**Background**

A nuclear dismantling contractor that builds its own site equipment has to take down low, contaminated concrete walls. Water would spread the contamination, and nobody may stand behind the wall. It needs a remotely operated, rail-guided carrier with two wall saws, which cuts a wall dry from both faces.

**Goals**

- Cut right through walls 100 to 150 mm thick and up to 700 mm high, open at the top.
- Plumb cuts from the access face, from the top down to 250 mm above the floor, and up to 450 mm apart without re-laying the rail.
- Level cuts from the far face, at any height from 60 to 420 mm in a full-height wall, 1.1 m long.
- Set up from the access side only, with no fixing holes in the wall.
- On a stop, or on loss of power or air, nothing drops. Blades stand still within 5 s.
- Blades are changed on the installed machine.

**Constraints**

- Cutting load 650 N at each blade, plus 10 kg at each spindle for hose and camera.
- Blades from stock: dry-cutting, 3 mm thick, 60 mm bore, up to 600 mm across.
- Supply: 400 V, 22 kW for both saws together, and air at 6 bar. Controls stand outside the area.
- No water at the cut; dust is drawn off at the blade.
- Headroom 2.7 m; 3.2 m of length along the wall; 650 kg with the rail.
- Level concrete floor, which takes the site's M12 anchors.
- Stop function assessed to ISO 13849-1.
- One machine a year.
- The maker has a general machine and fabrication shop, with suppliers for castings, mouldings, gears, sheet work, coatings and electronics.

## Design

## What the wall asks for

X runs from the rail to the wall, Y along the rail, Z up. I put the wall's far face at X 745. A 150 mm wall then has its near face at X 595.

The loads that size the machine are:

- 650 N at either blade, with 10 kg on its spindle.
- The second saw's weight, held out over the wall.
- The tipping that follows from that.

One machine a year rules out tooling. Nearly everything is cut from plate, bar and section, or bought.

## Getting a saw behind the wall

| Choice | Option | At the brief's limits | Verdict |
|---|---|---|---|
| Reaching the far face | Second carrier behind the wall | Needs people, rail and anchors there | Out |
| | Frame lifted straight over | A 2.0 m frame must rise about 670 mm to clear 700: 2.67 m under a 2.7 m ceiling, and it still needs an axis to cross | Out |
| | Frame swung over on a pivot | Top passes at 2.48 m at most | Chosen |
| Tipping | Ballast | 3.3 kN of uplift is 336 kg more, about 900 kg in all | Out |
| | Rail anchored to the floor | Six M12 anchors | Chosen |
| Swing drive | Two worm gears like the saws' plunge gears | 2 x 300 N·m allowed | Too weak |
| | Two air cylinders | 1,500 N·m at least | Chosen |

The frame is a rectangle of saw track, with uprights 1,530 mm apart. It pivots at X 635, Z 955. Level, it lies above the wall; upright, it hangs down the far face. It also slides 1,000 mm through its two lift carriages, which sets the height of the level cut.

Two vacuum plates hold it to the wall. Each seal encloses about 32,000 mm². At 0.6 bar of vacuum that is 1.9 kN a plate. With friction of 0.3 the pair resists 1.1 kN, against 650 N. Their inner edges are 860 mm apart, so they can grip the wall on either side of a block.

## Two saws, one family of parts

Both saws share head, motor and plunge gear. The arm with its gears, the blade, and the guard with its holder differ.

- **Carrier saw:** 284 mm arm, 450 mm blade. Its pivot stands at X 245, so the blade reaches 245 + 284 + 225 = X 754.
- **Frame saw:** 160 mm arm, 600 mm blade. It reaches 830 + 160 - 160 - 300 = X 530.

Gears in the arm bring both blades to about 45 m/s: 18,000 rpm / 6 x 22/46 = 1,435 rpm, and x 22/34 = 1,940 rpm.

The motors are liquid cooled in a closed loop, which also cools the spindle. The rotary joint drains leaks to a bottle, away from the cut.

The guards slide toward the wall on rails, drawn by springs, while a spider carries each along with its spindle.

## Force needed, force given

| Axis | Needed | Given |
|---|---|---|
| Travel | 650 N of cutting reaction | 44 N·m / 0.04 m = 1,100 N |
| Swing | About 1.2 kN·m, level and run right out (frame 55 kg, saw with its 10 kg payload 70 kg, estimated) | 2 x 11,470 mm² x 0.6 MPa x 0.115 m = 1.58 kN·m there |
| Lift, each side | 125 kg = 1.2 kN, even if one side took it all | 1.5 kN set limit |
| Carrier saw feed | 650 N + about 650 N of weight | 0.48 x 7 x 32 x 0.47 / 0.022 = 2.3 kN, limited to 1.5 kN |
| Carrier saw plunge | 650 N x 0.284 m = 185 N·m, plus an estimated 80 N·m for the weight of arm, blade, payload and guard | 0.48 x 64 x 40 x 0.41 = 500 N·m, limited to 300 N·m |
| Spindles | Cutting torque in this concrete, to be tested | Frame saw 5.8 x 6 x 46/22 x 0.92 = 67 N·m, carrier saw 5.8 x 6 x 34/22 x 0.90 = 48 N·m: about 220 N along either rim |

The limits protect the bronze worm wheels. The feed and plunge worms are single-start with a lead angle of 4.8°, and are meant to hold by themselves; each servo also has a brake. The cylinders have spring-applied rod locks.

The level frame loads each lift roller with up to 2.5 kN along its axis; the rollers bear 4 kN. A strut, a brace and the lower beam form a level triangle that steadies the foot of the carrier saw's track.

## Pieces for a single machine

| Pieces | Material | Process and what it asks |
|---|---|---|
| End plates, rims, ribs, gussets, beam-end pads | Stainless 304 | Laser cut, rims bent; welded; ribs and pads tapped after that |
| Beams, strut, brace, cross tube | Stainless 304 | Sawn from stock sections, plain or mitred ends |
| Rail beds, sleepers | S235 | Laser cut or sawn, drilled |
| Tracks | 6061-T6 | Sawn from one stock extrusion, hard anodised |
| Carriages, levers, gear cases, saw heads, arms | 6061-T6 | Milled; bearing seats bored in few set-ups |
| Worms, pinions, spindles | 16MnCr5 | Turned, toothed, hardened, seats ground |
| Racks, plunge hubs | Stainless 420 | Racks sawn and toothed; hubs turned and ground |
| Guards | 5052-H32 | Laser cut, bent, welded; floors screwed on |
| Cable rollers, slot bars | Acetal | Turned; laser cut |

Stainless steel and anodised aluminium can be wiped down. Aluminium in the frame and saws keeps down the weight that swings.

Bought parts are the profile rail and blocks, castors, track rollers, servo gearmotors, saw motors with gearboxes, cylinders, bearings, worm wheels, valves, ejectors and blades.

## Lines that follow a swinging saw

The frame saw has a 14 mm power cable, two coolant hoses and two servo cables. They run side by side over rollers and under a heavy sheave, which takes in 410 mm of line and gives out 650 mm. The vacuum plates' line comes off a spring reel.

The frame swings only with its saw parked in line with the rollers. Purge air keeps dust out of the lift gears.

A two-channel dump valve vents the supply to the cylinders' valves and rod locks when either stop line opens. The vacuum stays on.

## Building it and changing blades

1. Lay the beds on their sleepers and fit the rail.
2. Weld the carrier's core, then fit drives, cross shaft, cylinders and end plates.
3. Lower the carrier onto its guide shoes, level it on jack screws and pour 3 mm resin chocks. The guide bases need no machining after welding.
4. Build the saws on the bench. Taper bearing cups are pressed in alone, and the cones are pressed or slid onto their shafts, so no pressing force passes through rollers.
5. Fit the carrier saw's track, then the frame around its lift carriages, then the frame saw.

For a blade change, eight M4 screws release the guard's floor, and one M12 bolt the blade.

## Check against the brief

| Target | Verdict |
|---|---|
| Through 100 to 150 mm, 700 mm high | Level cut met: 65 mm past the near face. Plumb cut missed at the top of a 700 mm wall once the blade wears: 9 mm past the far face, but only up to Z 703 there with a new blade |
| Plumb cuts to 250 mm, 450 mm apart | Met: about 207 mm, and 227 mm on taller sleepers; 501 mm of travel |
| Level cuts at 60 to 420 mm, 1.1 m long | Met: 39 to 463 mm, with the lift ending 20 mm lower on taller sleepers; 1,305 mm |
| Access side only, no wall fixings | Met in layout; grip on rough concrete to be tested |
| Nothing drops | Locks and brakes fitted; to be tested. The two rod locks must hold 1.2 kN·m / 0.115 m = 10.4 kN between them, which the cylinders' maker has to confirm |
| Blades still within 5 s | Inverters set for 3 s; to be tested. Not shown for a power cut, when they must brake on what the blades feed back: to be worked out with their maker |
| Blade change in place | Met on the carrier saw: the blade needs 50 mm sideways to come off, and has about 300 mm. Missed on the frame saw: the guard's floor faces away from the access side when the frame is level. Even with the frame drawn right in, that floor hangs about 510 mm past the wall's near face, so a long-handled tool that works the screws and the bolt and carries the blade has to be worked out, and its reach tested |
| 650 N and 10 kg | Met by the travel, feed and plunge drives as thrust on the blade; cutting rate with about 220 N along the rim, and blade deflection, estimated under 1 mm, to be tested |
| Stock blades | Met: 60 mm seats, 450 and 600 mm |
| 400 V, 22 kW, 6 bar, controls outside | 400 V, 6 bar and controls outside met. The 2 x 11 kW are shaft power: with losses, both saws at full load would draw more than 22 kW, so the inverters are set to hold them to 22 kW together; when both cut at once, they give less than the torques above |
| Dry cut, dust drawn off | No water at the blade; extraction through two 22 mm ports a guard to be tested. At 20 m/s they pass only about 55 m³/h; the flow needed has to be worked out first, and the ports sized for it |
| Headroom 2.7 m | Met: 2.46 m as drawn, 2.48 m on taller sleepers |
| Length 3.2 m | Met: 2.80 m over all travels |
| 650 kg | 527 kg budgeted, parts add up to about 573 kg, plus 12 kg for taller sleepers; to be weighed |
| M12 anchors | Fit; hold not shown. The sleepers' anchors stand 125 and 170 mm beside the rail, and each sleeper pries on its end at X 200: the inner anchor takes 200 x 75 / (75² + 30²) = 2.3 times its sleeper's uplift, or 7.6 kN if one sleeper took all 3.3 kN. The shares have to be worked out, and pull-out tested to them |
| ISO 13849-1 | To be assessed: the performance level required, and the one that the stop relay, torque-off inputs, dump valve and rod locks reach |

Weak spots, which I accept only where no change is named:

- **Rail position:** on sleepers 30 mm thick, the plumb cut has only 3 mm to spare at the top of a 700 mm wall, and 1 mm of blade wear or of rail position uses that up. That need is missed: the rail must stand on sleepers 20 mm taller, with the castors' bases 20 mm lower on the end plates. At the far face the cut then runs from 290 - 63 = Z 227 to 660 + √(225² - 216²) = Z 723, and with 5 mm worn off the blade's radius still from Z 248 to 702. Laying the rail nearer won't do, as the arm's end, at 529 + 61 = X 590, clears a 150 mm wall by only 5 mm; on rough concrete that gap is to be checked.
- **Castors:** with the frame level and run right out, the far castor carries an estimated 500 kg, too much for a swivel castor with a 100 mm wheel, rated 450 kg rolling. Both are therefore fixed castors with 150 mm wheels, rated 600 kg rolling. The rail steers the carrier, and without a swivel the wheel's 75 mm radius fits in the 995 - 910 = 85 mm beside the end plate. The load is to be weighed before the carrier travels like that.
- **Power cable:** it bends at only 3.2 diameters on the rollers and 3.0 on the two side rollers, and is a wearing part. At 400 V it must not wear through, and that need is missed: every roller that bends it needs the sheave's 196 mm root: (196 + 14) / 2 / 14 = 7.5 diameters, to be confirmed with the cable's maker. At 222 mm over their flanges they don't fit on the nose rollers' 95 and 150 mm centres, so a new layout, clear of the cross tube and the swinging frame, has to be worked out. The model lacks this layout, the taller sleepers and the blade tool, and all three hold up its release.
- **Bottom strip:** below about 227 mm the wall gets level cuts only.

design.py (build123d, millimetres) builds the pieces and their assembly, and ends with product, the parts list, where each made piece names the folder of its shop programs. Its other words: bodies: what moves as one, the first standing still; joins: how the copies of a body hold; joints: a tree, each at 0 in the pose drawn; stops: copies that meet at the end of a range; loops: pins that close a linkage; couples: gears, screws, belts and cables; followers: pushed along until they touch; springs: their two ends; cables: drawn only; order: each copy with the way it comes from, and how far; show: about six seconds of the product at work; stands: false if it is held, hung or bolted down; mounted: what a wall, door or bench holds; yearly: how many are made in a year; spec: the ratings, loads, sizes and flows of such a product; drives: what moves each axis; tools: tool points with their payload; tolerances: datums, sizes and fits that matter, by piece. Part 1 of 6:

FILE: design.py
"""Rail carrier with a swinging track frame and two wall saws, which cut a wall dry from both of its faces."""
from collections import defaultdict, namedtuple
from functools import cache
from math import acos, asin, atan2, cos, degrees, hypot, pi, radians, sin, tan

from build123d import *


# X runs from the rail to the wall, Y along the rail. Near is -Y, far is +Y.
X, Y, Z = Vector(1, 0, 0), Vector(0, 1, 0), Vector(0, 0, 1)
SIDES = (-1, 1)

# ---- Stock and fits
PLATE, RIB, STRIP, SHEET = 9.53, 6.35, 4.76, 3.04  # 3/8, 1/4 and 3/16 inch, and 11 gauge
FLAT_BAR, SHIM = 12, 0.61
STRIP_BEND, SHEET_BEND = 6, 4
LEAD_IN = 0.5
PRESS, BEARING_FIT, SLIP, TAB_PLAY = 0.03, 0.012, 0.05, 0.2
PITCH = {3: 0.5, 4: 0.7, 5: 0.8, 6: 1, 8: 1.25, 10: 1.5, 12: 1.75}  # ISO 261
TAP_DRILL = {3: 2.5, 4: 3.3, 5: 4.2, 6: 5, 8: 6.8, 10: 8.5, 12: 10.2}
CLEAR = {3: 3.4, 4: 4.5, 5: 5.5, 6: 6.6, 8: 9, 10: 11, 12: 13.5}  # ISO 273
COUNTERBORE = {3: 6.5, 5: 9.5, 6: 11, 8: 15}
SOCKET_HEAD = {3: (5.5, 2.5), 4: (7, 3), 5: (8.5, 4), 6: (10, 5), 8: (13, 6), 10: (16, 8), 12: (18, 10)}  # ISO 4762: head, key
SMALL_KEY = {4: 2.5, 5: 3, 6: 4, 8: 5}  # ISO 10642 and ISO 7380
HEXAGON = {4: (7, 3.2), 5: (8, 4.7), 6: (10, 5.2), 8: (13, 6.8), 10: (16, 8.4), 12: (18, 10.8)}  # ISO 4032 nuts: across flats, height
BOLT_HEAD, LOCKING_NUT = {12: 7.5}, {12: 14.4}  # heights, ISO 4017 and ISO 7040
BEARINGS = {"6003": (17, 35, 10), "6203": (17, 40, 12), "6004": (20, 42, 12), "6005": (25, 47, 12), "6010": (50, 80, 16), "61813": (65, 85, 10), "NUP303": (17, 47, 14),
            "32005": (25, 47, 15), "30205": (25, 52, 16.25), "32006": (30, 55, 17), "GE50": (50, 75, 28)}
JOURNAL = {name: bore + (PRESS if name == "GE50" else BEARING_FIT) for name, (bore, _, _) in BEARINGS.items()}  # k5; n6 at the pivot
# Seats are N7, and P7 for rollers and the pivot. In the saw arms, which run warm, they stay tight up to 80 C (6004: 70 C).
GRIP = {"32005": 0.04, "32006": 0.04, "6004": 0.025, "30205": PRESS, "NUP303": PRESS, "GE50": PRESS}
SEAT = {name: outside - GRIP.get(name, BEARING_FIT) for name, (_, outside, _) in BEARINGS.items()}
BLIND_JOURNAL = {name: bore - 0.02 for name, (bore, _, _) in BEARINGS.items()}  # g6: a worm's far end slides into its bearing
KEYS = {"6x6x16": (6, 6, 16, 3.5), "6x6x22": (6, 6, 22, 3.5), "8x7x18": (8, 7, 18, 4), "14x9x36": (14, 9, 36, 5.5), "16x10x63": (16, 10, 63, 6)}  # DIN 6885 A, and depth in the shaft
MODULE, PRESSURE_ANGLE, BACKLASH = 2, 20, 0.15

# ---- Floor rail
SLEEPER_H, SLEEPER_W, SLEEPER_REACH, ANCHOR_X = 30, 120, 200, (125, 170)  # the site's M12 floor anchors go through these holes
END_SLEEPER = (80, 40)  # its countersunk M12 anchor lies under the bed plate
BED_W, BED_L, BED_START = 170, 900, -1100
BED_Y = [BED_START + (k + 0.5) * BED_L for k in range(3)]
BED_TOP = SLEEPER_H + PLATE
BED_SCREW_X, BED_SCREW_END = 24, 45
RAIL_W, RAIL_H, RAIL_SINK, RAIL_PITCH = 23, 22, 9, 60  # size 25 profile rail, ISO 12090
RAIL_SCREWS = range((RAIL_PITCH - BED_L) // 2, BED_L // 2, RAIL_PITCH)
BLOCK_W, BLOCK_L, BLOCK_H, BLOCK_HOLES, BLOCK_Y = 70, 84, 36, (57, 45), 985
FLOOR_RACK_X, FLOOR_RACK_Y = -62, 0
RAIL_STOP, RAIL_STOP_X, RAIL_STOP_Y, STOP_PITCH = (18, 30, 32), -41, 435, 14
TRAVEL_TEETH, TRAVEL_Y, TRAVEL_PINION_W = 40, 750, 20
PINION_HUB, PINION_WASHER, END_THREAD = (26, 24), 22, (5, 12.5)  # the pinion slides onto its keyed shaft, whose end is tapped to DIN 332-2

# ---- Carrier; outlines are (x, z)
PLATE_Y, RIB_Y, SERVICE_Y = 900, 350, -600
PLATE_OUT, PAD_IN = PLATE_Y + PLATE, PLATE_Y - PLATE
REAR_X, FRONT_X, NOSE_X, FOOT_Z, NOSE_Z, TOP_Z = -90, 435, 665, 80, 905, 1055
SHOULDER, RIDGE = (REAR_X, 832), (296, TOP_Z)
END_PLATE = [(REAR_X, 130), SHOULDER, RIDGE, (NOSE_X, TOP_Z), (NOSE_X, NOSE_Z), (FRONT_X, NOSE_Z), (FRONT_X, FOOT_Z), (-60, FOOT_Z)]
RIM_W = 40
TOP_RIM = [(REAR_X, 225), SHOULDER, RIDGE, (NOSE_X, TOP_Z), (NOSE_X, NOSE_Z - STRIP)]
FRONT_RIM = [(NOSE_X, NOSE_Z), (FRONT_X, NOSE_Z), (FRONT_X, FOOT_Z)]
NOSE_WINDOW, NOSE_BOSS = (592, 640, 917, 1043), ((585, 960), 36)
NOSE_SLOT, SHOE_SLOT = ((346, 1028), (560, 975)), ((288, 138), (288, 288))
RIB_FRONT = 400
RIB_OUTLINE = [(-50, 680), (-50, 790), (100, 1000), (330, 1000), (390, 1055), (670, 1055), (670, 1000), (590, 1000), (545, 960), (545, 888), (RIB_FRONT, 888), (RIB_FRONT, 540), (45, 540), (45, 650)]
RIB_WINDOWS = [((85, 705), (110, 760), 44), ((290, 845), (335, 845), 30)]
SERVICE_OUTLINE = [(-50, 270), (-50, 728), (100, 830), (175, 830), (175, 690), (230, 690), (205, 650), (185, 385), (125, 370)]
SERVICE_WINDOW, GROMMET_WALL = ((8, 625), (150, 625), 32), 2
BULKHEAD, BULKHEAD_D, BULKHEAD_BORE, BULKHEAD_T, BULKHEAD_PCD = (290, 778), 84, 34, 10, 66
# Box sections: centre, width, height
TUBE, HEAVY_TUBE = (3, 6), (5, 8)  # wall and corner; the lower beam is heavy
NOSE_BEAM, CYLINDER_BEAM = ((488, 933), 80, 60), ((215, 710), 80, 40)
LOWER_BEAM, UPPER_BEAM = ((-70, 298), 40, 80), ((-70, 708), 40, 40)
BEAM_FRONT = LOWER_BEAM[0][0] + LOWER_BEAM[1] / 2
# Strut, brace and lower beam make a level triangle that holds the foot of the carrier saw's track against yaw
STRUT, STRUT_Y, STRUT_Z, STRUT_SKEW, BRACE_SKEW, BRACE_FOOT = (80, 40), 215, 278, 6, 54, 60
CHANNEL_H, CHANNEL_W, CHANNEL_WALL, CHANNEL_AT, STIFFENER_Y = 80, 45, 6, (315, 645), (465, 680)
FOOT_CHANNEL_Y, FOOT_CHANNEL_Z = (-70, 258), 258
NOSE_SCREWS = [(x, z) for x in (458, 518) for z in (919, 949)]
BOND_AT = (350, 298)  # a screw and nut for a bonding lead, above each castor
# Pads at the beams' ends: x from, x to, z from, z to, and their screws
PADS = {"Cylinder pad": ((130, 270, 680, 815), [(x, z) for x in (145, 255) for z in (748, 798)]),
        "Channel pad": ((308, 376, 578, 712), [(x, z) for x in (328, 358) for z in (591, 699)]),
        "Lower pad": ((-96, -44, 250, 346), [(-70, 286), (-70, 320)]),
        "Upper pad": ((-96, -44, 682, 734), [(-70, 708)])}
PLATE_SCREWS = NOSE_SCREWS + [screw for _, screws in PADS.values() for screw in screws] + [BOND_AT]
GUIDE_SHOE, GUIDE_SHOE_SINK, GUIDE_SCREWS = (160, 148, 58), 44, (96, 100)
GUIDE_SHOE_Z = BED_TOP + BLOCK_H
# The carrier is levelled on a jack screw over each ball block, and resin is poured into the gaps. Once it has set, the screws go in: the blocks stay as the rail holds them.
CHOCK_T, JACK_SCREW = 3, (10, 16)
CHOCK_Z = GUIDE_SHOE_Z + GUIDE_SHOE[2]
GUIDE_BASE_Z = CHOCK_Z + CHOCK_T
GUIDE_BASE, GUIDE_GUSSET, GUIDE_GUSSET_X = (176, 150), (138, 125), (-72, -24, 24, 72)
WIPER_W, WIPER_T, WIPER_Z, WIPER_SCREWS = 88, 20, (43, 125), [(-28, 105), (28, 105)]
CLAMP, CLAMP_TOP, CLAMP_SCREWS, LOCK_Z, LOCK_STUD = (48, 30), GUIDE_SHOE_Z + 50, 20, 67, 10  # two jaws on the size 25 rail
WIPER_Y = BLOCK_Y + GUIDE_SHOE[1] / 2
CLAMP_Y = -WIPER_Y - CLAMP[1] / 2
CASTOR_X, CASTOR_Y, CASTOR_H, CASTOR_PLATE, CASTOR_HOLES = 372, 995, 200, (110, 140), (80, 105)
CASTOR_WHEEL, CASTOR_TREAD, CASTOR_TOP = 150, 50, 8  # diameter, width, thickness of the top plate
CASTOR_GUSSET, CASTOR_GUSSET_PITCH = (108, 62), 20
CASTOR_SHIM = SHEET
SHOE_ARM, SHOE_ARM_Z, SHOE_ARM_PITCH, SHOE_SCREWS_Y = (50, 210, 60), 245, 30, (708, 738)
SHOE_PATH, SHOE_W, SHOE_Y = [(262, 215), (345, 215), (308, 138), (338, 108)], 160, 675
LUG_W, LUG_Z, LUG_X = 80, (57, 250), BEAM_FRONT - 2
LUG_SCREWS, LUG_PLAY, DRIVE_HANGER_Z = [(y, z) for y in (-22, 22) for z in (180, 230)], 3, (160, LOWER_BEAM[0][1] - LOWER_BEAM[2] / 2)
GUIDE_ROLLERS, GUIDE_BOLTS, GUIDE_LOBE, GUIDE_GAP = [(455, 1085), (605, 1085), (700, 1085)], [(515, 1036), (648, 1036)], 45, 56
HORN = [(665, 1102), (736, 1102), (736, 1125), (712, 1160), (765, 1192), (698, 1186), (665, 1135)]
HORN_T, HORN_SCREWS = 8, [(680, 1113), (720, 1113)]
JUNCTION_AT, JUNCTION, JUNCTION_LID, JUNCTION_SCREWS, LID_SCREWS = (70, 480), (210, 150, 70), 10, (160, 120), (194, 134)
BOARD, BOARD_CORNER, BOARD_HOLE, BOARD_HOLES, BOARD_Z = (186, 104, 2), 3, 3.2, (176, 94), 10
SOCKET_X, SOCKET_Y, SOCKET, ENTRY_Z = [-76 + 19 * k for k in range(9)], -4, (9, 43, 26), 24
GLAND_STRIP, GLAND_SCREWS, BOX_WALL, BOX_CABLES = (180, 40, 10), (133, 28), 3, (16, 8, 6, 8, 8, 8, 8, 8, 8)
TWIN, TWIN_PITCH = 2, 6.6  # two cables leave this socket, for the valve terminal and for the dump valve
EARTH_AT, EARTH_LUG = (110, 745), (12, 1, 22, 6)  # ring, thickness, reach, barrel
EARTH_D, CLIP_SCREW, CLIP_T = 5, (-10, 60), 1.6
VALVES_AT, VALVES, VALVE_SCREWS = (60, 500), (180, 80, 56), (168, 50)
VALVE_BASE, VALVE_X = 6, [-71.5 + 11 * k for k in range(14)]
DUMP_AT, DUMP, DUMP_SCREWS, DUMP_PORTS = (60, 405), (120, 50, 48), 108, (-28, 0, 28)  # inlet, outlet, exhaust
# Each saw has five lines: its power cable, two coolant hoses and two servo cables. Those of the frame saw lie side by side, at these places.
SAW_CABLE_D, HOSE_D, SERVO_CABLE_D = 14, 8, 8
SAW_LINES = {"plunge": SERVO_CABLE_D, "return": HOSE_D, "power": SAW_CABLE_D, "supply": HOSE_D, "feed": SERVO_CABLE_D}
RIBBON = dict(zip(SAW_LINES, (-20, -11.5, 0, 11.5, 20)))
# The bundle to the cabinet: its path, each line's place across it, and the straps as (leg of the path, distance along it); the hoses lie at its back
BUNDLE, BUNDLE_R = [(-565, -1050, 40), (-190, -905, 850), (-40, -858, 895)], 24
BUNDLE_LINES = {"frame saw power": (-15.5, -7), "carrier saw power": (-14.5, 7.5), "trunk": (-1.5, -14), "air": (12, -11), "exhaust": (16.5, -1.5), "earth": (0, 0),
                "frame saw supply": (-3, 8), "frame saw return": (5.5, 6.5), "carrier saw supply": (4.5, 16), "carrier saw return": (-5, 17)}
STRAPS, STRAP_D = ((0, 340), (0, 640), (1, 82)), 6
# The frame saw's lines are clamped on the far rib, and pass over a fourth roller, under a heavy sheave and over the three rollers to a clamp on the saw.
# The sheave's axle runs in the slots of two plates; it takes in 410 of line and gives out 650
ROLLER_ROOT, SHEAVE_ROOT, SHEAVE_D, FLANGE_T, AXLE_D = 76, 196, 222, 3.5, 20
TAKE_UP_AT, TAKE_UP_RANGE, TAKE_UP_SPINE, TAKE_UP_ARM = (305, 630), (-205, 325), 48, 40
TAKE_UP_BOLTS = [(145, z) for z in (955, 795, 580)]
RIBBON_CLAMP, RIBBON_SCREWS, RIB_CLAMP_AT = (76, 24, 22), 62, (20, 815)
# Two side rollers below the three lead the lines off to either side as the saw runs along its beam
SIDE_ROLLER, SIDE_ROLLER_AT, SIDE_AXLE, SIDE_TAB = (70, 80), (670, 999), (10, 70, 8, 13), (27, 56, 14)  # axle: shoulder and thread; tab: reach, height, radius
# The vacuum plates' line comes off a spring reel on the near rib, and through a bell-mouth ahead of it
REEL_AT, REEL_Y, REEL_BOLTS, REEL_DRUM, REEL_BASE, REEL_CAP = (145, 875), -270, 160, (160, 110, 50), (40, 10), (40, 22)  # drum: flanges, core, width
BELL_AT, BELL_D, BELL_BORE, BELL_R, BELL_BACK, BELL_SCREWS, BELL_STRAP_W = (722, 1045), 66, 14, 25, 6, 44, 60
BELL_SPIGOT = (28, 6)  # it lines the hole in the strap

# ---- Swing
PIVOT, SWING, SWING_OVER = (635, 955), 90, 1  # past upright, the frame presses its seals on the wall
LEVER_PIN, LEVER_HUB, LEVER_TIP, LEVER_W, LEVER_FORK, FORK_DEPTH = (60, 145), 42, 22, 80, 26, 46
LEVER_POCKET, LEVER_POCKET_DEPTH = [(24, 52), (60, 108), (88, 70), (88, -20), (54, -20)], 12
SHAFT_D, CROSS_TUBE_D, CROSS_TUBE_WALL, CROSS_TUBE_Y, ROD_PIN_D = 50, 60, 5, 700, 20
LEVER_SEAT, STUB_COLLAR, SPIGOT_L, STUB_DOWEL = 55, 64, 80, 8  # the dowels line up the two keyways for welding
HOUSING_D, HOUSING_L, HOUSING_PCD, CHEEK_HOLE = 110, 36, 93, 56
PIVOT_BEARING = (75, 35, 28)  # GE 50 ES, ISO 12240: outside, inner width, outer width
PIVOT_BEARING_Y = PAD_IN - 5 - PIVOT_BEARING[2] / 2
TRUNNION, TRUNNION_D, TRUNNION_SPAN, TRUNNION_L, BUSH_D = (215, 890), 25, 160, 25, 28  # ISO 15552 MT4
TRUNNION_BASE, TRUNNION_FOOT, TRUNNION_SCREWS, TRUNNION_TOWER, TRUNNION_BOSS = 140, 18, 116, 76, 26
SADDLE, SADDLE_Z = (150, 224), CYLINDER_BEAM[0][1] + CYLINDER_BEAM[2] / 2
CYLINDER_BORE, CYLINDER_W, CYLINDER_ENDS, CYLINDER_ROOM, CYLINDER_CAP, PISTON_L, ROD_D = 125, 140, (-290, 205), (-229, 31), 64, 30, 32  # ISO 15552, 230 stroke
ROD_END = (PIVOT[0] + LEVER_PIN[0], PIVOT[1] + LEVER_PIN[1])
ROD_REACH = hypot(ROD_END[0] - TRUNNION[0], ROD_END[1] - TRUNNION[1])
ROD_SLOPE = atan2(ROD_END[1] - TRUNNION[1], ROD_END[0] - TRUNNION[0])

# ---- Tracks. Track, carriage and saw share axes: X out of the guide face from the track's back, Y along, Z across.
TRACK_HALF = [(0, 34), (33, 34), (40.5, 41.5), (42.5, 41.5), (50, 34), (50, 26), (41, 26), (41, 8.1), (38, 8.1)]
TRACK_SECTION = TRACK_HALF + [(x, -z) for x, z in reversed(TRACK_HALF)]
TRACK_ROOM, VEE_X, VEE_Z, TRACK_FLOOR, RACK_SEAT = (9, 33, 29), 41.5, 42.5, 41, 38
RACK_W, RACK_H, LONG_RACK, SHORT_RACK, RACK_SCREW_PITCH, ACCESS_D = 16, 18, 250, 140, 135, 9.5
RACK_PITCH_LINE = RACK_H - MODULE
FRAME_X, FRAME_Z, UPRIGHT_Y, UPRIGHT_L, BEAM_L, BEAM_OFFSET = 830, 1095, 765, 1600, 1660, 867
MID_X, MID_Z, MID_L, MID_RACK_Y = 405, 562, 1000, -52
HANGER, HANGER_WALL, HANGER_BASE, HANGER_SCREWS_X, HANGER_SCREWS_Z = (115, 85, 68), 35, 20, (470, 506), (1015, 1045)
TRACK_PAD, NOSE_TOP = (70, 90), NOSE_BEAM[0][1] + NOSE_BEAM[2] / 2
BACK_SCREWS = 40
CONNECTOR_L, PLUG_L, PLUG_PLAY, PLUG_SCREWS, PLUG_DOWEL, CONNECTOR_SINK = 107, 75, 0.2, (45, 63), 24, 6.8
CONNECTOR_T, DOWEL_X = TRACK_ROOM[1] - PLUG_PLAY, 21
TRACK_STOP, STOP_Z, STOP_SINK = (23, 30, 12), -19.5, 5.5  # the pinion passes it 3.5 clear
VACUUM, VACUUM_R, VACUUM_Y, VACUUM_Z, VACUUM_POSTS, POST_L = (380, 130, 25), 38, 620, 240, 180, 60
POST_BODY, POST_STUD, POST_THREAD, TOMMY_HOLE = (18, 42), (10, 46, 77), 12, (6, 30)  # the posts screw 8 in or out to suit the wall
LINE_CLAMP, LINE_CLAMP_Y, LINE_CLAMP_Z, LINE_CLAMP_SCREWS = (64, 24, 20), -60, 20, 46
LINE_X, LINE_D, REEL_LINE_D = (12, 4, -4, -12), (6, 4, 6, 4), 10  # air and vacuum switch, near and far
SEAL_INSET, SEAL_W, SEAL_T, SEAL_GROOVE, VACUUM_RECESS, VACUUM_SINK = 6, 12, 12, 8, 3, 15  # the foam gives a third before the plate bears
EJECTOR, EJECTOR_AT, EJECTOR_SCREWS = (90, 26, 30), 32, 70
O_RING, O_RING_SEAT = (7, 1.5), (10, 1.2)  # ISO 3601, squeezed by a fifth

# ---- Carriage and worm feed gear, four alike
CARRIAGE_X, CARRIAGE_L, CARRIAGE_W, CHEEKS = (58, 82), 200, 136, (28, 120, 24)
SAW_CHEEK_L = 56
LIFT_L, LIFT_LUGS, LIFT_GEAR_Y = 236, (40, 162), -40
# Vee rollers: diameter, width, root, places along the carriage, axle, flats, thread, length of the stud or screw
# With the frame level and run right out, a lift roller takes 2.5 kN along its axis, and presses the track's flank with 420 MPa at most.
# The frame saw and its payload hang on eight rollers with 140 N m, which is 450 N along each axis.
# Each saw roller is set by the hexagon of its eccentric bush and locked by a screw from behind the track, with the saw in place.
Roller = namedtuple("Roller", "d width root places axle flats thread length")
SAW_ROLLER, LIFT_ROLLER = Roller(34, 16, 20, (-84, -48, 48, 84), 12, 17, 8, 45), Roller(60, 22, 44, (-95, 95), 22, 24, 12, 39)
AXLE_FLANGE, BUSH_BORE = 1.5, 8.4
MOUNT_SCREWS, MOUNT_SINK = [(y, z) for y in (-44, 44) for z in (-24, 24)], 11
PINION_TEETH, PINION_Y = 22, -140
PINION_R = MODULE * PINION_TEETH / 2
PINION_X = RACK_SEAT + RACK_PITCH_LINE + PINION_R
FOOT_X, FOOT_SCREWS_Y, GEAR_Z = 70, (-5, 15, 35), (CARRIAGE_W / 2, 110, 140)  # foot, joint face, worm
FOOT_DOWEL, FOOT_DOWEL_Y = (10, 30), -20  # it keeps the pinion in mesh
FOOT_NOTCH = (-54, 52, 14.5)  # middle, width, depth: it bridges a lug of the lift carriage
CASE, CASE_TOP, CASE_SCREWS, WHEEL_ROOM, CASE_SINK = (78, 90), 85, (60, 68), 72, 10
FEED_WORM, PLUNGE_WORM = (2, 24, 32, 36), (3, 36, 40, 54)  # module, pitch diameter, wheel teeth, thread length
FEED_FLANGE, FEED_PCD, FEED_PILOT = (62, 10), 50, 5
CASE_CAP, HEAD_CAP = (28, 4), (42, 7)  # they close the holes through which the far worm bearings are driven out
SMALL_SERVO, TRAVEL_SERVO, SERVO_SOCKET = (42, 105), (42, 130), 12
PURGE, PURGE_X, PURGE_SCREWS = (70, 42, 40), -44, 40
CASE_PORT_Y, CASE_PORT_SEAT, FITTING_L = 55, (12, 1.5), 16  # M5 port for grease and purge air
LIFT_Z, CARRIER_SAW_Z, FRAME_SAW_Y = 993, 595, 350
LIFT_RANGE, CARRIER_FEED_RANGE, FRAME_FEED_RANGE = (-560, 440), (-325, 45), (-970, 335)

# ---- Saw head, two alike but for their arms
PLUNGE_X, CARRIER_ARM, FRAME_ARM = 160, -79, -25
HEAD_X, HEAD_Y, HEAD_Z, HEAD_CORNER = (CARRIAGE_X[1], 236), (-114, 76), (-71, 56), 10
PLUNGE_Z, GEARBOX_D, GEARBOX_H, GEARBOX_SCREWS, GEARBOX_FLANGE = 2, 88, 72, 116, (144, 8)
GEARBOX_Z, SLEEVE_DOWEL, SLEEVE_DOWELS = HEAD_Z[1] + 6, (6, 16), [(42, -66), (-42, 66)]  # the sleeve's flange lies under the gearbox
SERVO_FLANGE, SERVO_SCREWS, SERVO_PILOT, GEARHEAD_L = (72, 8), 56, 7, 55
OUTPUT_L, OUTPUT_COLLAR = 23, 17
WORM_END = HEAD_X[1] - PLUNGE_X - SERVO_PILOT
WORM_SHOULDER = WORM_END - SHIM - BEARINGS["30205"][2]
WORM_SHIM, SPINDLE_SHIM = (51.8, 44), (54.8, 49)
ARM_R, ARM_ROOM, ARM_Z, COVER_T, COVER_LIP = 61, 50, (-115, -93, -73), 14, 1.5  # joint face, ceiling, top
BOSS_D, BOSS_Z, HUB_PCD, HUB_SINK, ARM_PLUGS = 64, -142, 64, 8.6, (105, 56)
LIP_Z, IDLER_PAD, SPINDLE_NOSE, SPINDLE_SEAL = ARM_Z[0] + COVER_LIP, 23, 25, (30, 47, 7)
DRIVE_TEETH, GEAR_FACE = 22, (-112, -95)
# Gear trains: idlers, their teeth, the spindle's teeth; both blades run at 45 m/s
Train = namedtuple("Train", "idlers idler spindle")
FRAME_TRAIN, CARRIER_TRAIN = Train(1, 46, 46), Train(3, 38, 34)
# Coolant passes from the head through two channels round the hub into the arm, where it runs out to the spindle, round it and back
COOLING_R, COOLING_ENDS, COOLING_W, COOLING_DEPTH, COOLING_HOLE, LID_W = 44, (163, 197), 7, 9, 4, 11
# The four rings lie in the head, so that no port passes over one: only the hub's ground lands do, each behind a 20 degree ramp.
# Outside the two channels a drain on each side leads what leaks into a bottle, away from the bearing and from the cut
HUB_D, HUB_BORE, HUB_RAMP, HUB_SEALS, HUB_CHANNELS, HUB_DRAINS = 100, 100.3, 1.4, (-68.5, -58.5, -48.5, -38.5), (-53.5, -43.5), (-63.5, -33.5)
HUB_PORTS_X, PORT_DRILL, CROSS_DRILL, HOSE_FITTING, LEAK_BOTTLE = (-16, 16), 5.5, 3.8, (13, 20, 7), (36, 70)  # fitting: flats, length, M8 stud
HUB_RING, HUB_GROOVE, HUB_CHANNEL, FACE_RING, FACE_RING_SEAT = (100, 2), (103.4, 2.6), (95, 4.4), (5, 1.5), (8.2, 1.2)  # ISO 3601, squeezed by 15 and 20 %
HUB_BEARINGS_Z = (-28, 28)
BLADE_BORE, BLADE_T, BLADE_Z = 60, 3, -158
SAW_MOTOR_D, SAW_MOTOR_X, SAW_MOTOR_Z, SAW_SOCKET, JACKET_OUTLET, HANDLE_SCREWS = 80, (85, 270), 100, (82, 70), (56, 30), 40
HANDLE = [(-44, -50), (-25, -100), (25, -100), (44, -50), (44, 95), (28, 112), (-28, 112), (-44, 95)]
# The stay on the frame saw's head that carries the clamp of its lines: its path as (y, z), its width, its place along X, its screws and the clamp's height
STAY_PATH, STAY_W, STAY_X, STAY_SCREWS, STAY_CLAMP_Z = [(HEAD_Y[0], 18), (HEAD_Y[0], 150), (-47, 205), (-47, 302)], 30, 20, (28, 46), 262


def idler_places(train):
    return [MODULE * (DRIVE_TEETH + (2 * k + 1) * train.idler) / 2 for k in range(train.idlers)]


def arm_length(train):
    return idler_places(train)[-1] + MODULE * (train.idler + train.spindle) / 2


# ---- Guards. Each slides toward the wall under a spider, drawn by springs until its shoes bear; the spider follows the spindle along the track.
GUARD_Z, GUARD_SLOT, BAR_T, BAR_W = (-186, BOSS_Z), 70, 6, 24
# Mouth, back, half width, corner along X and along Y, end of slot, blade, its shoes' place across it; the spider's rail; the guard's rails, their blocks and its travel;
# each spring's post on the spider and on the guard; the springs' diameter and wire; the spider's stop post; what runs in the slot bar, that bar's screws and the reach of its flanges.
# The guards travel 10 to 15 past the faces of any wall from 100 to 150, and their springs still press them on with 36 N there.
# The frame's springs run on under their spider to the ends of its legs; the carrier's wider one lies over its spider, on longer posts
# The carrier's guard hangs on the spindle's boss, and so rolls on a ball bearing.
FOLLOWER, FOLLOWER_Z, FOLLOWER_SHOULDER = "61813", BOSS_Z + 1, 69
FRAME_GUARD = dict(mouth=35, back=630, half=318, corner=(160, 160), slot=PLUNGE_X + arm_length(FRAME_TRAIN) * cos(radians(FRAME_ARM)), blade=600, shoes=0, rail=(420, 0),
                   runners=[(430, -115), (430, 115)], blocks=420, travel=(-16, 125), springs=[((295, side * 95), (610, side * 10)) for side in SIDES], coil=(14, 1.5), stop=(420, 0),
                   runs_on=BOSS_D, bar_screws=47, flanges=278)
CARRIER_GUARD = dict(mouth=-15, back=450, half=238, corner=(70, 115), slot=PLUNGE_X + arm_length(CARRIER_TRAIN) * cos(radians(CARRIER_ARM)), blade=450, shoes=-10, rail=(330, 142),
                     runners=[(297, -110)], blocks=182, travel=(-1, 225), springs=[((-140, -80), (410, -165))], coil=(25, 2.2), stop=(170, -145),
                     runs_on=BEARINGS[FOLLOWER][1], bar_screws=52, flanges=0)
GUARD_LUG, FLOOR_INSET, LUG_INSET = (16, 16, 12), 0.5, 20  # the floors unscrew from lugs in the rims, to change the blades
PORT_D, PORT_BORE, PORT_L, PORT_AT = 28, 22, 20, 50
SIGHT_AT, SIGHT_PLUG = (190, -85), (16, 24, 2.5)  # hole, head, its height
BAFFLE, BAFFLE_AT, BAFFLE_PITCH = (12, 90, 15), (77, -152), 32
BAFFLE_SCREWS = [(BAFFLE_AT[0], BAFFLE_AT[1] + k * BAFFLE_PITCH) for k in (-1, 0, 1)]
GUARD_SHOE, SHOE_PAD_T = (36, 16, 65), 10
SPIDER_BAR, SPIDER_LEG, SPIDER_HUB = 44, (285, 450, 34), 75
MINI_RAIL, MINI_PITCH, MINI_SINK, MINI_BLOCK, MINI_HOLES, RUNNER_L = (15, 400, 10), 40, 4.5, (32, 59, 16), 25, 300  # MGN15H
SPIDER_Z = GUARD_Z[1] + MINI_BLOCK[2]
SPRING_POST, POST_GROOVE, POST_HEAD = (8, 14, 4.5), (6, 2), 6  # post: diameter, height, length of its M5 stud; head: from the groove's middle to the top
MEDIUM_POST_H, LONG_POST_H, WIDE_GROOVE = 25, 45, (5, 2.5)
HOLDER_W, HOLDER_Z, HOLDER_FOOT, HOLDER_SCREWS, HOLDER_POST = 24, (-68, -46), (12, 76), 58, 38


def grooved(diameter, start, end, grooves):
    """The steps of a diameter with grooves in it, each given as (middle, root, width)."""
    steps = []
    for middle, root, width in sorted(grooves):
        steps += [(diameter, steps[-1][2] if steps else start, middle - width / 2), (root, middle - width / 2, middle + width / 2)]
    return steps + [(diameter, steps[-1][2], end)]


def spindle_steps(train):
    return [(SPINDLE_NOSE, -163.5, -143), (JOURNAL["32006"], -143, LIP_Z), (36, LIP_Z, -112), (MODULE * (train.spindle + 2), *GEAR_FACE), (31, -95, -93), (JOURNAL["32005"], -93, -78)], []


def idler_steps(train):
    return [(MODULE * (train.idler + 2), *GEAR_FACE)], [(SEAT["NUP303"], -112, -98), (42, -98, -95)]


# ---- Turned pieces: steps along the axis as (diameter, from, to), outside and inside
TURNED = {
    "bulkhead": ([(BULKHEAD_D, 0, BULKHEAD_T)], [(BULKHEAD_BORE, 0, BULKHEAD_T)]),
    "guide_sleeve": ([(16, 0, GUIDE_GAP)], [(8.5, 0, GUIDE_GAP)]),
    "guide_roller": (grooved(2 * GUIDE_LOBE, 0.5, GUIDE_GAP - 0.5, [(GUIDE_GAP / 2, ROLLER_ROOT, GUIDE_GAP - 2 * FLANGE_T)]), [(16.2, 0.5, GUIDE_GAP - 0.5)]),
    "take_up_weight": (grooved(SHEAVE_D, 0.5, GUIDE_GAP - 0.5, [(GUIDE_GAP / 2, SHEAVE_ROOT, GUIDE_GAP - 2 * FLANGE_T)]), [(AXLE_D, 0.5, GUIDE_GAP - 0.5)]),
    "take_up_axle": ([(AXLE_D + PRESS, -4, GUIDE_GAP + 4)], []),
    "side_roller": ([(SIDE_ROLLER[0], 0.5, SIDE_ROLLER[1] - 20), (30, SIDE_ROLLER[1] - 2, SIDE_ROLLER[1])], [(SIDE_AXLE[0] + 0.2, 0.5, SIDE_AXLE[1] - 0.5), (18, SIDE_AXLE[1] - 0.5, SIDE_ROLLER[1])]),
    "bell_mouth": ([(BELL_SPIGOT[0] - 0.2, -BELL_SPIGOT[1], 0), (BELL_D, 0, BELL_BACK + BELL_R)], [(BELL_BORE, -BELL_SPIGOT[1], BELL_BACK + BELL_R)]),
    "pivot_stub": ([(SHAFT_D - 0.1, -SPIGOT_L, 0), (STUB_COLLAR, 0, 25), (LEVER_SEAT + PRESS, 25, 24 + LEVER_W), (JOURNAL["GE50"], 24 + LEVER_W, PLATE_Y - CROSS_TUBE_Y - 11)], []),
    "pivot_sleeve": ([(STUB_COLLAR, UPRIGHT_Y + LEVER_W / 2, PIVOT_BEARING_Y - PIVOT_BEARING[1] / 2)], [(SHAFT_D + 0.1, UPRIGHT_Y + LEVER_W / 2, PIVOT_BEARING_Y - PIVOT_BEARING[1] / 2)]),
    "pivot_housing": ([(HOUSING_D, 0, HOUSING_L)], [(69, 0, 5), (SEAT["GE50"], 5, HOUSING_L)]),
    "vacuum_post": ([(POST_BODY[0], 0, POST_BODY[1]), (8.1, POST_BODY[1], POST_STUD[1]), POST_STUD], []),
    "travel_pinion": ([(MODULE * (TRAVEL_TEETH + 2), 0, TRAVEL_PINION_W), (PINION_HUB[0], TRAVEL_PINION_W, PINION_HUB[1])], [(14, 0, PINION_HUB[1])]),
    "pinion_shaft": ([(MODULE * (PINION_TEETH + 2), -10, 10), (30, 10, 72), (JOURNAL["6005"], 72, 85), (24.5, 85, 131), (20 + PRESS, 131, 150), (JOURNAL["6003"], 150, 160)], []),
    "shaft_spacer": ([(31, 84, 131)], [(25.2, 84, 131)]),
    # The worms' collars are the bearings' abutments: 22 for a 6003, 23 for a 6203, 33 for a 32005 and a 30205.
    "feed_worm": ([(BLIND_JOURNAL["6003"], -40, -30), (22, -30, -18), (28, -18, 18), (19, 18, 28), (23, 28, 68), (JOURNAL["6203"], 68, 80)], [(10, 58, 80)]),
    "plunge_worm": ([(BLIND_JOURNAL["32005"], -60, -45), (33, -45, -27), (42, -27, 27), (28.5, 27, 41), (33, 41, WORM_SHOULDER), (JOURNAL["30205"], WORM_SHOULDER, WORM_END)], [(14, 43, WORM_END)]),
    "feed_wheel": ([(70, 131, 149)], [(20, 131, 149)]),
    "plunge_wheel": ([(62, -12, -10), (129, -10, 14), (62, 14, 28)], [(50 + SLIP, -12, 28)]),
    "plunge_hub": ([(36 - SLIP, -77, -73), *grooved(HUB_D, -73, -34, [(z, *HUB_CHANNEL) for z in HUB_CHANNELS]),
                    (58, -34, -28), (JOURNAL["6010"], -28, 42), (47.6, 42, 46), (50, 46, 56)], [(27, -77, 56)]),
    "drive_shaft": ([(JOURNAL["6004"], LIP_Z - 12, LIP_Z), (26, LIP_Z, -112), (MODULE * (DRIVE_TEETH + 2), *GEAR_FACE), (26, -95, -93), (JOURNAL["6004"], -93, -80),
                     (19.4, -80, 60), (18 - SLIP, 60, 94)], []),
    "idler": idler_steps(FRAME_TRAIN),
    "carrier_idler": idler_steps(CARRIER_TRAIN),
    "idler_pin": ([(JOURNAL["NUP303"], -119, -98), (IDLER_PAD, -98, -93), (12 + PRESS, -93, -74)], []),
    "spindle": spindle_steps(FRAME_TRAIN),
    "carrier_spindle": spindle_steps(CARRIER_TRAIN),
    "inner_flange": ([(BLADE_BORE - SLIP, -164, BLADE_Z), (120, BLADE_Z, -152), (40, -152, -143)], [(SPINDLE_NOSE + SLIP, -164, -143)]),
    "outer_flange": ([(120, -172.5, BLADE_Z - BLADE_T)], [(CLEAR[12], -172.5, -164.5), (BLADE_BORE + 0.2, -164.5, BLADE_Z - BLADE_T)]),
}
HUB_THREAD = (50, 1.5, 46, 56)
# Keyways in shafts: key, shaft diameter, middle
KEYWAYS = {"pivot_stub": ("16x10x63", LEVER_SEAT, UPRIGHT_Y - CROSS_TUBE_Y), "pinion_shaft": ("6x6x16", 20, 140), "plunge_hub": ("14x9x36", 50, 8),
           "drive_shaft": ("6x6x22", 18, 78), "spindle": ("8x7x18", SPINDLE_NOSE, -155.3)}
# Keyways in bores: width, reach from the axis, from, to
SPLINES = {"travel_pinion": (5, 9.3, 0, PINION_HUB[1]), "feed_worm": (3, 6.4, 61, 80), "plunge_worm": (5, 9.3, 46, WORM_END), "feed_wheel": (6, 12.8, 131, 149),
           "plunge_wheel": (14, 28.8, -12, 28), "inner_flange": (8, 15.8, -164, -143), "swing_lever": (16, 31.8, -LEVER_W / 2, LEVER_W / 2)}
# Bores of milled pieces: steps from the mouth as (diameter, depth)
CASE_WHEEL_BORE = [(WHEEL_ROOM, 40), (SEAT["6003"], 50), (28, 52)]
CASE_WORM_BORE = [(SEAT["6203"], 17), (37, CASE_TOP + 30), (SEAT["6003"], CASE_TOP + 40), (CASE_CAP[0], CASE_TOP + CASE[1] / 2)]
FOOT_BORE = [(SEAT["6005"], 41), (41, 45)]
HEAD_BORE = [(132, 68), (SEAT["6010"], 84), (72, 86.5)]
SLEEVE_BORE = [(SEAT["6010"], 16), (74, 34)]
HEAD_WORM_BORE = [(SEAT["30205"], 24), (49, HEAD_X[1] - PLUNGE_X + 45), (SEAT["32005"], HEAD_X[1] - PLUNGE_X + 60), (HEAD_CAP[0], HEAD_X[1] - HEAD_X[0])]


# ======== Sketches, holes and other shared features
def facing(point, way, x_way=None):
    """The place at a point whose Z looks along a way."""
    return Plane(origin=point, x_dir=x_way, z_dir=way).location


def spots(points, way=Z):
    return [facing(point, way) for point in points]


def grid(width, height, z=0, centre=(0, 0)):
    return [(centre[0] + i * width / 2, centre[1] + j * height / 2, z) for i in SIDES for j in SIDES]


def ring(diameter, count, z=0, centre=(0, 0), start=0):
    angles = [radians(start + 360 * k / count) for k in range(count)]
    return [(centre[0] + diameter / 2 * cos(a), centre[1] + diameter / 2 * sin(a), z) for a in angles]


def row(count, pitch, middle=0):
    return [middle + (k - (count - 1) / 2) * pitch for k in range(count)]


def block(x0, x1, y0, y1, z0, z1, mode=Mode.ADD):
    with Locations((x0, y0, z0)):
        Box(x1 - x0, y1 - y0, z1 - z0, align=Align.MIN, mode=mode)


def rod(diameter, start, way, length, mode=Mode.ADD):
    with Locations(facing(start, way)):
        Cylinder(diameter / 2, length, align=(Align.CENTER, Align.CENTER, Align.MIN), mode=mode)


def cut(tool, places):
    with Locations(*places):
        add(tool, mode=Mode.SUBTRACT)


def outline(points, radii=0, plane=Plane.XY):
    """A closed outline, with one corner radius or one for each corner."""
    radii = radii if isinstance(radii, list) else [radii] * len(points)
    with BuildSketch(plane) as sketch:
        area = sum(a[0] * b[1] - a[1] * b[0] for a, b in zip(points, points[1:] + points[:1]))
        Polygon(*(points if area > 0 else points[::-1]), align=None)
        for point, radius in zip(points, radii):
            if radius:
                fillet(sketch.vertices().sort_by_distance((*point, 0))[0], radius)
    return sketch.sketch


def rounded(width, height, radius, z=0, centre=(0, 0)):
    with BuildSketch(Plane.XY.offset(z)) as sketch, Locations(centre):
        RectangleRounded(width, height, radius)
    return sketch.sketch


def slot(start, end, width, z=0):
    with BuildSketch(Plane.XY.offset(z)) as sketch, Locations(((start[0] + end[0]) / 2, (start[1] + end[1]) / 2)):
        SlotCenterToCenter(hypot(end[0] - start[0], end[1] - start[1]), width, rotation=degrees(atan2(end[1] - start[1], end[0] - start[0])))
    return sketch.sketch


def tangent(point, centre, radius, side):
    """Where a line from the point touches the circle; side 1 is anticlockwise of the point."""
    angle = atan2(point[1] - centre[1], point[0] - centre[0]) + side * acos(radius / hypot(point[0] - centre[0], point[1] - centre[1]))
    return centre[0] + radius * cos(angle), centre[1] + radius * sin(angle)


def beside(points, distance):
    """The path moved to its left."""
    normals = [Z.cross((Vector(b) - Vector(a)).normalized()) for a, b in zip(points, points[1:])]
    shifts = [(a + b) / (1 + a.dot(b)) for a, b in zip(normals[:1] + normals, normals + normals[-1:])]
    return [tuple(Vector(point) + shift * distance)[:2] for point, shift in zip(points, shifts)]


def bent(path, thickness, radius, z=0):
    """The section of a strip that lies to the left of a path."""
    with BuildSketch(Plane.XY.offset(z)) as sketch:
        with BuildLine():
            FilletPolyline(*beside(path, thickness / 2), radius=radius + thickness / 2)
        trace(line_width=thickness)
    return sketch.sketch


def lead_in(diameter):
    """The length of a lead-in; those that the hub's rings ride over are ramps."""
    return HUB_RAMP if diameter == HUB_D else LEAD_IN


def stepped(steps, inside=False):
    """The (radius, z) corners along stepped diameters, with a lead-in on every outstanding edge."""
    way, points = -1 if inside else 1, []
    for k, (diameter, start, end) in enumerate(steps):
        for z, along, other in ((start, 1, k - 1), (end, -1, k + 1)):
            rise = way * (diameter - steps[other][0]) / 2 if 0 <= other < len(steps) else diameter
            edge = [(diameter / 2 - way * LEAD_IN, z), (diameter / 2, z + along * lead_in(diameter))][::along]
            points += edge if rise > 2 * LEAD_IN else [(diameter / 2, z)]
    return points


def turned_outline(outside, inside):
    start, end = outside[0][1], outside[-1][2]
    bore = stepped(inside, True) if inside else [(0, start), (0, end)]
    if inside and inside[0][1] > start:
        bore = [(0, start), (0, inside[0][1]), (inside[0][0] / 2, inside[0][1])] + bore[2:]
    return stepped(outside) + bore[::-1]


def profile(name):
    return outline(turned_outline(*TURNED[name]), plane=Plane.XZ)


def revolved(points):
    with BuildPart() as part:
        revolve(outline(points, plane=Plane.XZ), Axis.Z)
    return part.part


@cache
def hole(*steps, point=False, lead=0):
    """A stepped hole down from z = 0, as (diameter, depth); it may end in a drill's point, and start with a lead-in."""
    points, top = [(0, 0), (steps[0][0] / 2 + lead, 0)], lead
    for diameter, depth in steps:
        points += [(diameter / 2, -top), (diameter / 2, -depth)]
        top = depth
    return revolved(list(dict.fromkeys(points + [(0, -top - 0.3 * steps[-1][0] * point)])))


def tapped(size, depth):
    return hole((size, depth), (TAP_DRILL[size], depth + 2 * PITCH[size]), point=True)


def counterbored(size, sink, depth):
    return hole((COUNTERBORE[size], sink), (CLEAR[size], depth))


def countersunk(size, depth):
    return hole((CLEAR[size], depth), lead=(2.24 * size - CLEAR[size]) / 2)


def pierce(diameter, points, thickness):
    """Holes through a flat piece that lies about z = 0."""
    cut(hole((diameter, thickness)), spots([(*point[:2], thickness / 2) for point in points]))


def keyway(name, run_out=0):
    key, diameter, middle = KEYWAYS[name]
    width, _, length, depth = KEYS[key]
    seat = Plane((diameter / 2 - depth, 0, middle), x_dir=Z, z_dir=X)
    extrude(seat * slot(((width - length) / 2 - run_out, 0), ((length - width) / 2, 0), width), depth + 1, mode=Mode.SUBTRACT)


def broach(name):
    width, reach, start, end = SPLINES[name]
    block(0, reach, -width / 2, width / 2, start, end, Mode.SUBTRACT)


def teeth(module, count, z=0, helix=0, turn=0):
    """Involute teeth, the first on +X; they stand a little over the blank, which gives them their tips."""
    pitch_r = module * count / 2 / cos(radians(helix))
    base_r, tip_r, root_r = pitch_r * cos(radians(PRESSURE_ANGLE)), pitch_r + 1.15 * module, pitch_r - 1.25 * module
    involute = lambda r: tan(acos(base_r / r)) - acos(base_r / r)
    half = lambda r: pi / 2 / count - BACKLASH / 2 / pitch_r + involute(pitch_r) - involute(max(r, base_r))
    polar = lambda r, a: (r * cos(a), r * sin(a))
    low = max(base_r, root_r)
    with BuildSketch(Plane.XY.offset(z)) as sketch:
        with BuildLine():
            for k in range(count):
                middle, step = turn + 2 * pi * k / count, 2 * pi / count
                for side in SIDES:
                    ThreePointArc(*[polar(r, middle + side * half(r)) for r in (low, 0.55 * low + 0.45 * tip_r, tip_r)])
                    if low > root_r:
                        Line(polar(root_r, middle + side * half(low)), polar(low, middle + side * half(low)))
                ThreePointArc(*[polar(tip_r, middle + side * half(tip_r)) for side in (-1, 0, 1)])
                ThreePointArc(*[polar(root_r, middle + a) for a in (half(low), step / 2, step - half(low))])
        make_face()
    return sketch.sketch


def gaps(module, count, z):
    """What lies round the teeth of a wheel."""
    with BuildSketch(Plane.XY.offset(z)) as sketch:
        Circle(module * (count + 4) / 2)
        add(teeth(module, count), mode=Mode.SUBTRACT)
    return sketch.sketch


def hob(count, start, end):
    extrude(gaps(MODULE, count, start), end - start, dir=Z, mode=Mode.SUBTRACT)


def worm_set(worm):
    """Lead angle, lead, wheel's pitch radius and centre distance."""
    module, diameter, count, _ = worm
    angle = asin(module / diameter)
    wheel_r = module * count / 2 / cos(angle)
    return degrees(angle), pi * module / cos(angle), wheel_r, wheel_r + diameter / 2


def worm_groove(worm):
    """Half widths of a worm's groove at its root and just outside its tips."""
    module, diameter, _, _ = worm
    half = lambda r: worm_set(worm)[1] / 4 + BACKLASH / 2 + (r - diameter / 2) * tan(radians(PRESSURE_ANGLE))
    return [(r, half(r)) for r in (diameter / 2 - 1.2 * module, diameter / 2 + module + 0.3)]


FEED_CENTRES, PLUNGE_CENTRES = worm_set(FEED_WORM)[3], worm_set(PLUNGE_WORM)[3]
TRAVEL_Z = BED_TOP + RACK_PITCH_LINE + MODULE * TRAVEL_TEETH / 2
TRAVEL_RANGE = (BED_Y[1] + RAIL_STOP_Y + RAIL_STOP[1] / 2 - (TRAVEL_Y - LUG_W / 2), BED_Y[2] + RAIL_STOP_Y - RAIL_STOP[1] / 2 - WIPER_Y - WIPER_T)


def rack_screws(count, middle=0):
    return row({LONG_RACK: 10, SHORT_RACK: 6}[count], RACK_SCREW_PITCH, middle)


def stop_places(middle, travel, length=CARRIAGE_L):
    """Where along a track the stops stand, for a carriage at a middle that travels so far."""
    return [middle + end + side * (length + TRACK_STOP[1]) / 2 for side, end in zip(SIDES, travel)]


UPRIGHT_STOPS = stop_places(LIFT_Z - FRAME_Z, (-LIFT_RANGE[1], -LIFT_RANGE[0]), LIFT_L)
BEAM_STOPS = stop_places(FRAME_SAW_Y, FRAME_FEED_RANGE)
MID_STOPS = stop_places(CARRIER_SAW_Z - MID_Z, CARRIER_FEED_RANGE)
MID_SCREWS_Z = (*HANGER_SCREWS_Z, *row(2, 36, FOOT_CHANNEL_Z))
POST_Y = [side * VACUUM_Y + end for side in SIDES for end in row(2, VACUUM_POSTS)]

VACUUM_SCREWS = grid(VACUUM_POSTS, BACK_SCREWS, 0, (0, FRAME_Z - BEAM_OFFSET - VACUUM_Z))
BED_SCREWS = grid(2 * BED_SCREW_X, BED_L - 2 * BED_SCREW_END, PLATE)


# ======== Floor rail
def make_sleeper():
    with BuildPart() as part:
        block(-BED_W / 2, SLEEPER_REACH, -SLEEPER_W / 2, SLEEPER_W / 2, 0, SLEEPER_H)
        cut(tapped(8, 14), spots(grid(2 * BED_SCREW_X, 2 * BED_SCREW_END, SLEEPER_H)))
        cut(hole((CLEAR[12], SLEEPER_H)), spots([(x, 0, SLEEPER_H) for x in ANCHOR_X]))
    return part.part


def make_end_sleeper():
    with BuildPart() as part:
        Box(*END_SLEEPER, SLEEPER_H, align=(Align.CENTER, Align.CENTER, Align.MIN))
        cut(tapped(8, 14), spots([(side * BED_SCREW_X, 0, SLEEPER_H) for side in SIDES]))
        cut(countersunk(12, SLEEPER_H), spots([(0, 0, SLEEPER_H)]))
    return part.part


def make_bed_plate():
    with BuildPart() as part:
        extrude(rounded(BED_W, BED_L, 2), PLATE)
        cut(countersunk(8, PLATE), spots(BED_SCREWS))
        cut(hole((6, PLATE)), spots([(0, y, PLATE) for y in RAIL_SCREWS] + [(RAIL_STOP_X, y, PLATE) for y in row(2, STOP_PITCH, RAIL_STOP_Y)]))
        cut(hole((CLEAR[5], PLATE)), spots([(FLOOR_RACK_X, y, PLATE) for y in rack_screws(SHORT_RACK, FLOOR_RACK_Y)]))
    return part.part


def make_rail_stop():
    with BuildPart() as part:
        Box(*RAIL_STOP, align=(Align.CENTER, Align.CENTER, Align.MIN))
        cut(hole((CLEAR[6], RAIL_STOP[2])), spots([(0, y, RAIL_STOP[2]) for y in row(2, STOP_PITCH)]))
    return part.part


def rack(count):
    """Module 2, DIN 867, with a tooth space at its middle; it ends in the middle of spaces."""
    pitch, flank = pi * MODULE, tan(radians(PRESSURE_ANGLE))
    half = lambda x: pitch / 4 + BACKLASH / 2 + (x - RACK_PITCH_LINE) * flank
    root = RACK_PITCH_LINE - 1.25 * MODULE
    points = [(x, y + side * half(x)) for y in row(count + 1, pitch) for x, side in ((RACK_H, -1), (root, -1), (root, 1), (RACK_H, 1))][2:-2]
    end = count * pitch / 2
    with BuildPart() as part:
        extrude(outline([(0, -end), (root, -end), *points, (root, end), (0, end)]), RACK_W / 2, both=True)
        cut(tapped(5, 8.5), spots([(0, y, 0) for y in rack_screws(count)], -X))
    return part.part


def make_long_rack():
    return rack(LONG_RACK)


def make_short_rack():
    return rack(SHORT_RACK)


def rail_section(play=0):
    half = [(RAIL_W / 2, 0), (RAIL_W / 2, 5), (8.5, 8), (8.5, 13), (RAIL_W / 2, 16), (RAIL_W / 2, 19), (9, RAIL_H)]
    half = beside(half + [(0, RAIL_H)], -play)[:-1]
    return outline(half + [(-x, z) for x, z in reversed(half)], plane=Plane.XZ)


def make_profile_rail():
    with BuildPart() as part:
        extrude(rail_section(), 1.5 * BED_L, both=True)
        cut(counterbored(6, RAIL_SINK, RAIL_H), spots([(0, bed + y, RAIL_H) for bed in row(3, BED_L) for y in RAIL_SCREWS]))
    return part.part


def make_ball_block():
    with BuildPart() as part:
        block(-24, 24, -BLOCK_L / 2, BLOCK_L / 2, 5.5, BLOCK_H - 1)
        block(-BLOCK_W / 2, BLOCK_W / 2, -29, 29, BLOCK_H - 14, BLOCK_H)
        extrude(rail_section(0.04), BLOCK_L, both=True, mode=Mode.SUBTRACT)
        cut(hole((8, 14)), spots(grid(*BLOCK_HOLES, BLOCK_H)))
    return part.part


# ======== Carrier. Flat pieces lie about z = 0, with the machine's x and z as their x and y.
def make_end_plate():
    inner, outer = STRIP_BEND, STRIP_BEND + STRIP
    with BuildPart() as part:
        extrude(outline(END_PLATE, [5, inner, inner, inner, 0, outer, 0, 5]), PLATE / 2, both=True)
        with BuildSketch() as window:
            x0, x1, z0, z1 = NOSE_WINDOW
            add(rounded(x1 - x0, z1 - z0, 5, centre=((x0 + x1) / 2, (z0 + z1) / 2)))
            with Locations(NOSE_BOSS[0]):
                Circle(NOSE_BOSS[1], mode=Mode.SUBTRACT)
        extrude(amount=PLATE, both=True, mode=Mode.SUBTRACT)
        extrude(slot(*NOSE_SLOT, 10), PLATE, both=True, mode=Mode.SUBTRACT)
        extrude(slot(*SHOE_SLOT, CLEAR[10]), PLATE, both=True, mode=Mode.SUBTRACT)
        slotted = PADS["Cylinder pad"][1]
        for x, z in slotted:
            extrude(slot((x, z - 8), (x, z + 8), CLEAR[8]), PLATE, both=True, mode=Mode.SUBTRACT)
        pierce(CLEAR[8], [screw for screw in PLATE_SCREWS if screw not in slotted], PLATE)
    return part.part


def make_top_rim():
    with BuildPart() as part:
        extrude(bent(TOP_RIM, STRIP, STRIP_BEND), RIM_W / 2, both=True)
    return part.part


def make_front_rim():
    with BuildPart() as part:
        extrude(bent(FRONT_RIM, STRIP, STRIP_BEND), RIM_W / 2, both=True)
    return part.part


def gusset(length, height):
    with BuildPart() as part:
        extrude(outline([(0, 0), (length, 0), (length, 8), (10, height), (0, height)]), RIB / 2, both=True)
    return part.part


def make_guide_gusset():
    return gusset(*GUIDE_GUSSET)


def make_castor_gusset():
    return gusset(*CASTOR_GUSSET)


def shelf(width, length):
    return outline([(-width / 2, 0), (width / 2, 0), (width / 2, length), (-width / 2, length)], [0, 0, 6, 6])


def make_guide_base():
    middle = (0, BLOCK_Y - PLATE_OUT)
    with BuildPart() as part:
        extrude(shelf(*GUIDE_BASE), PLATE / 2, both=True)
        pierce(CLEAR[8], grid(*GUIDE_SCREWS, 0, middle), PLATE)
        pierce(JACK_SCREW[0], [middle], PLATE)
    return part.part
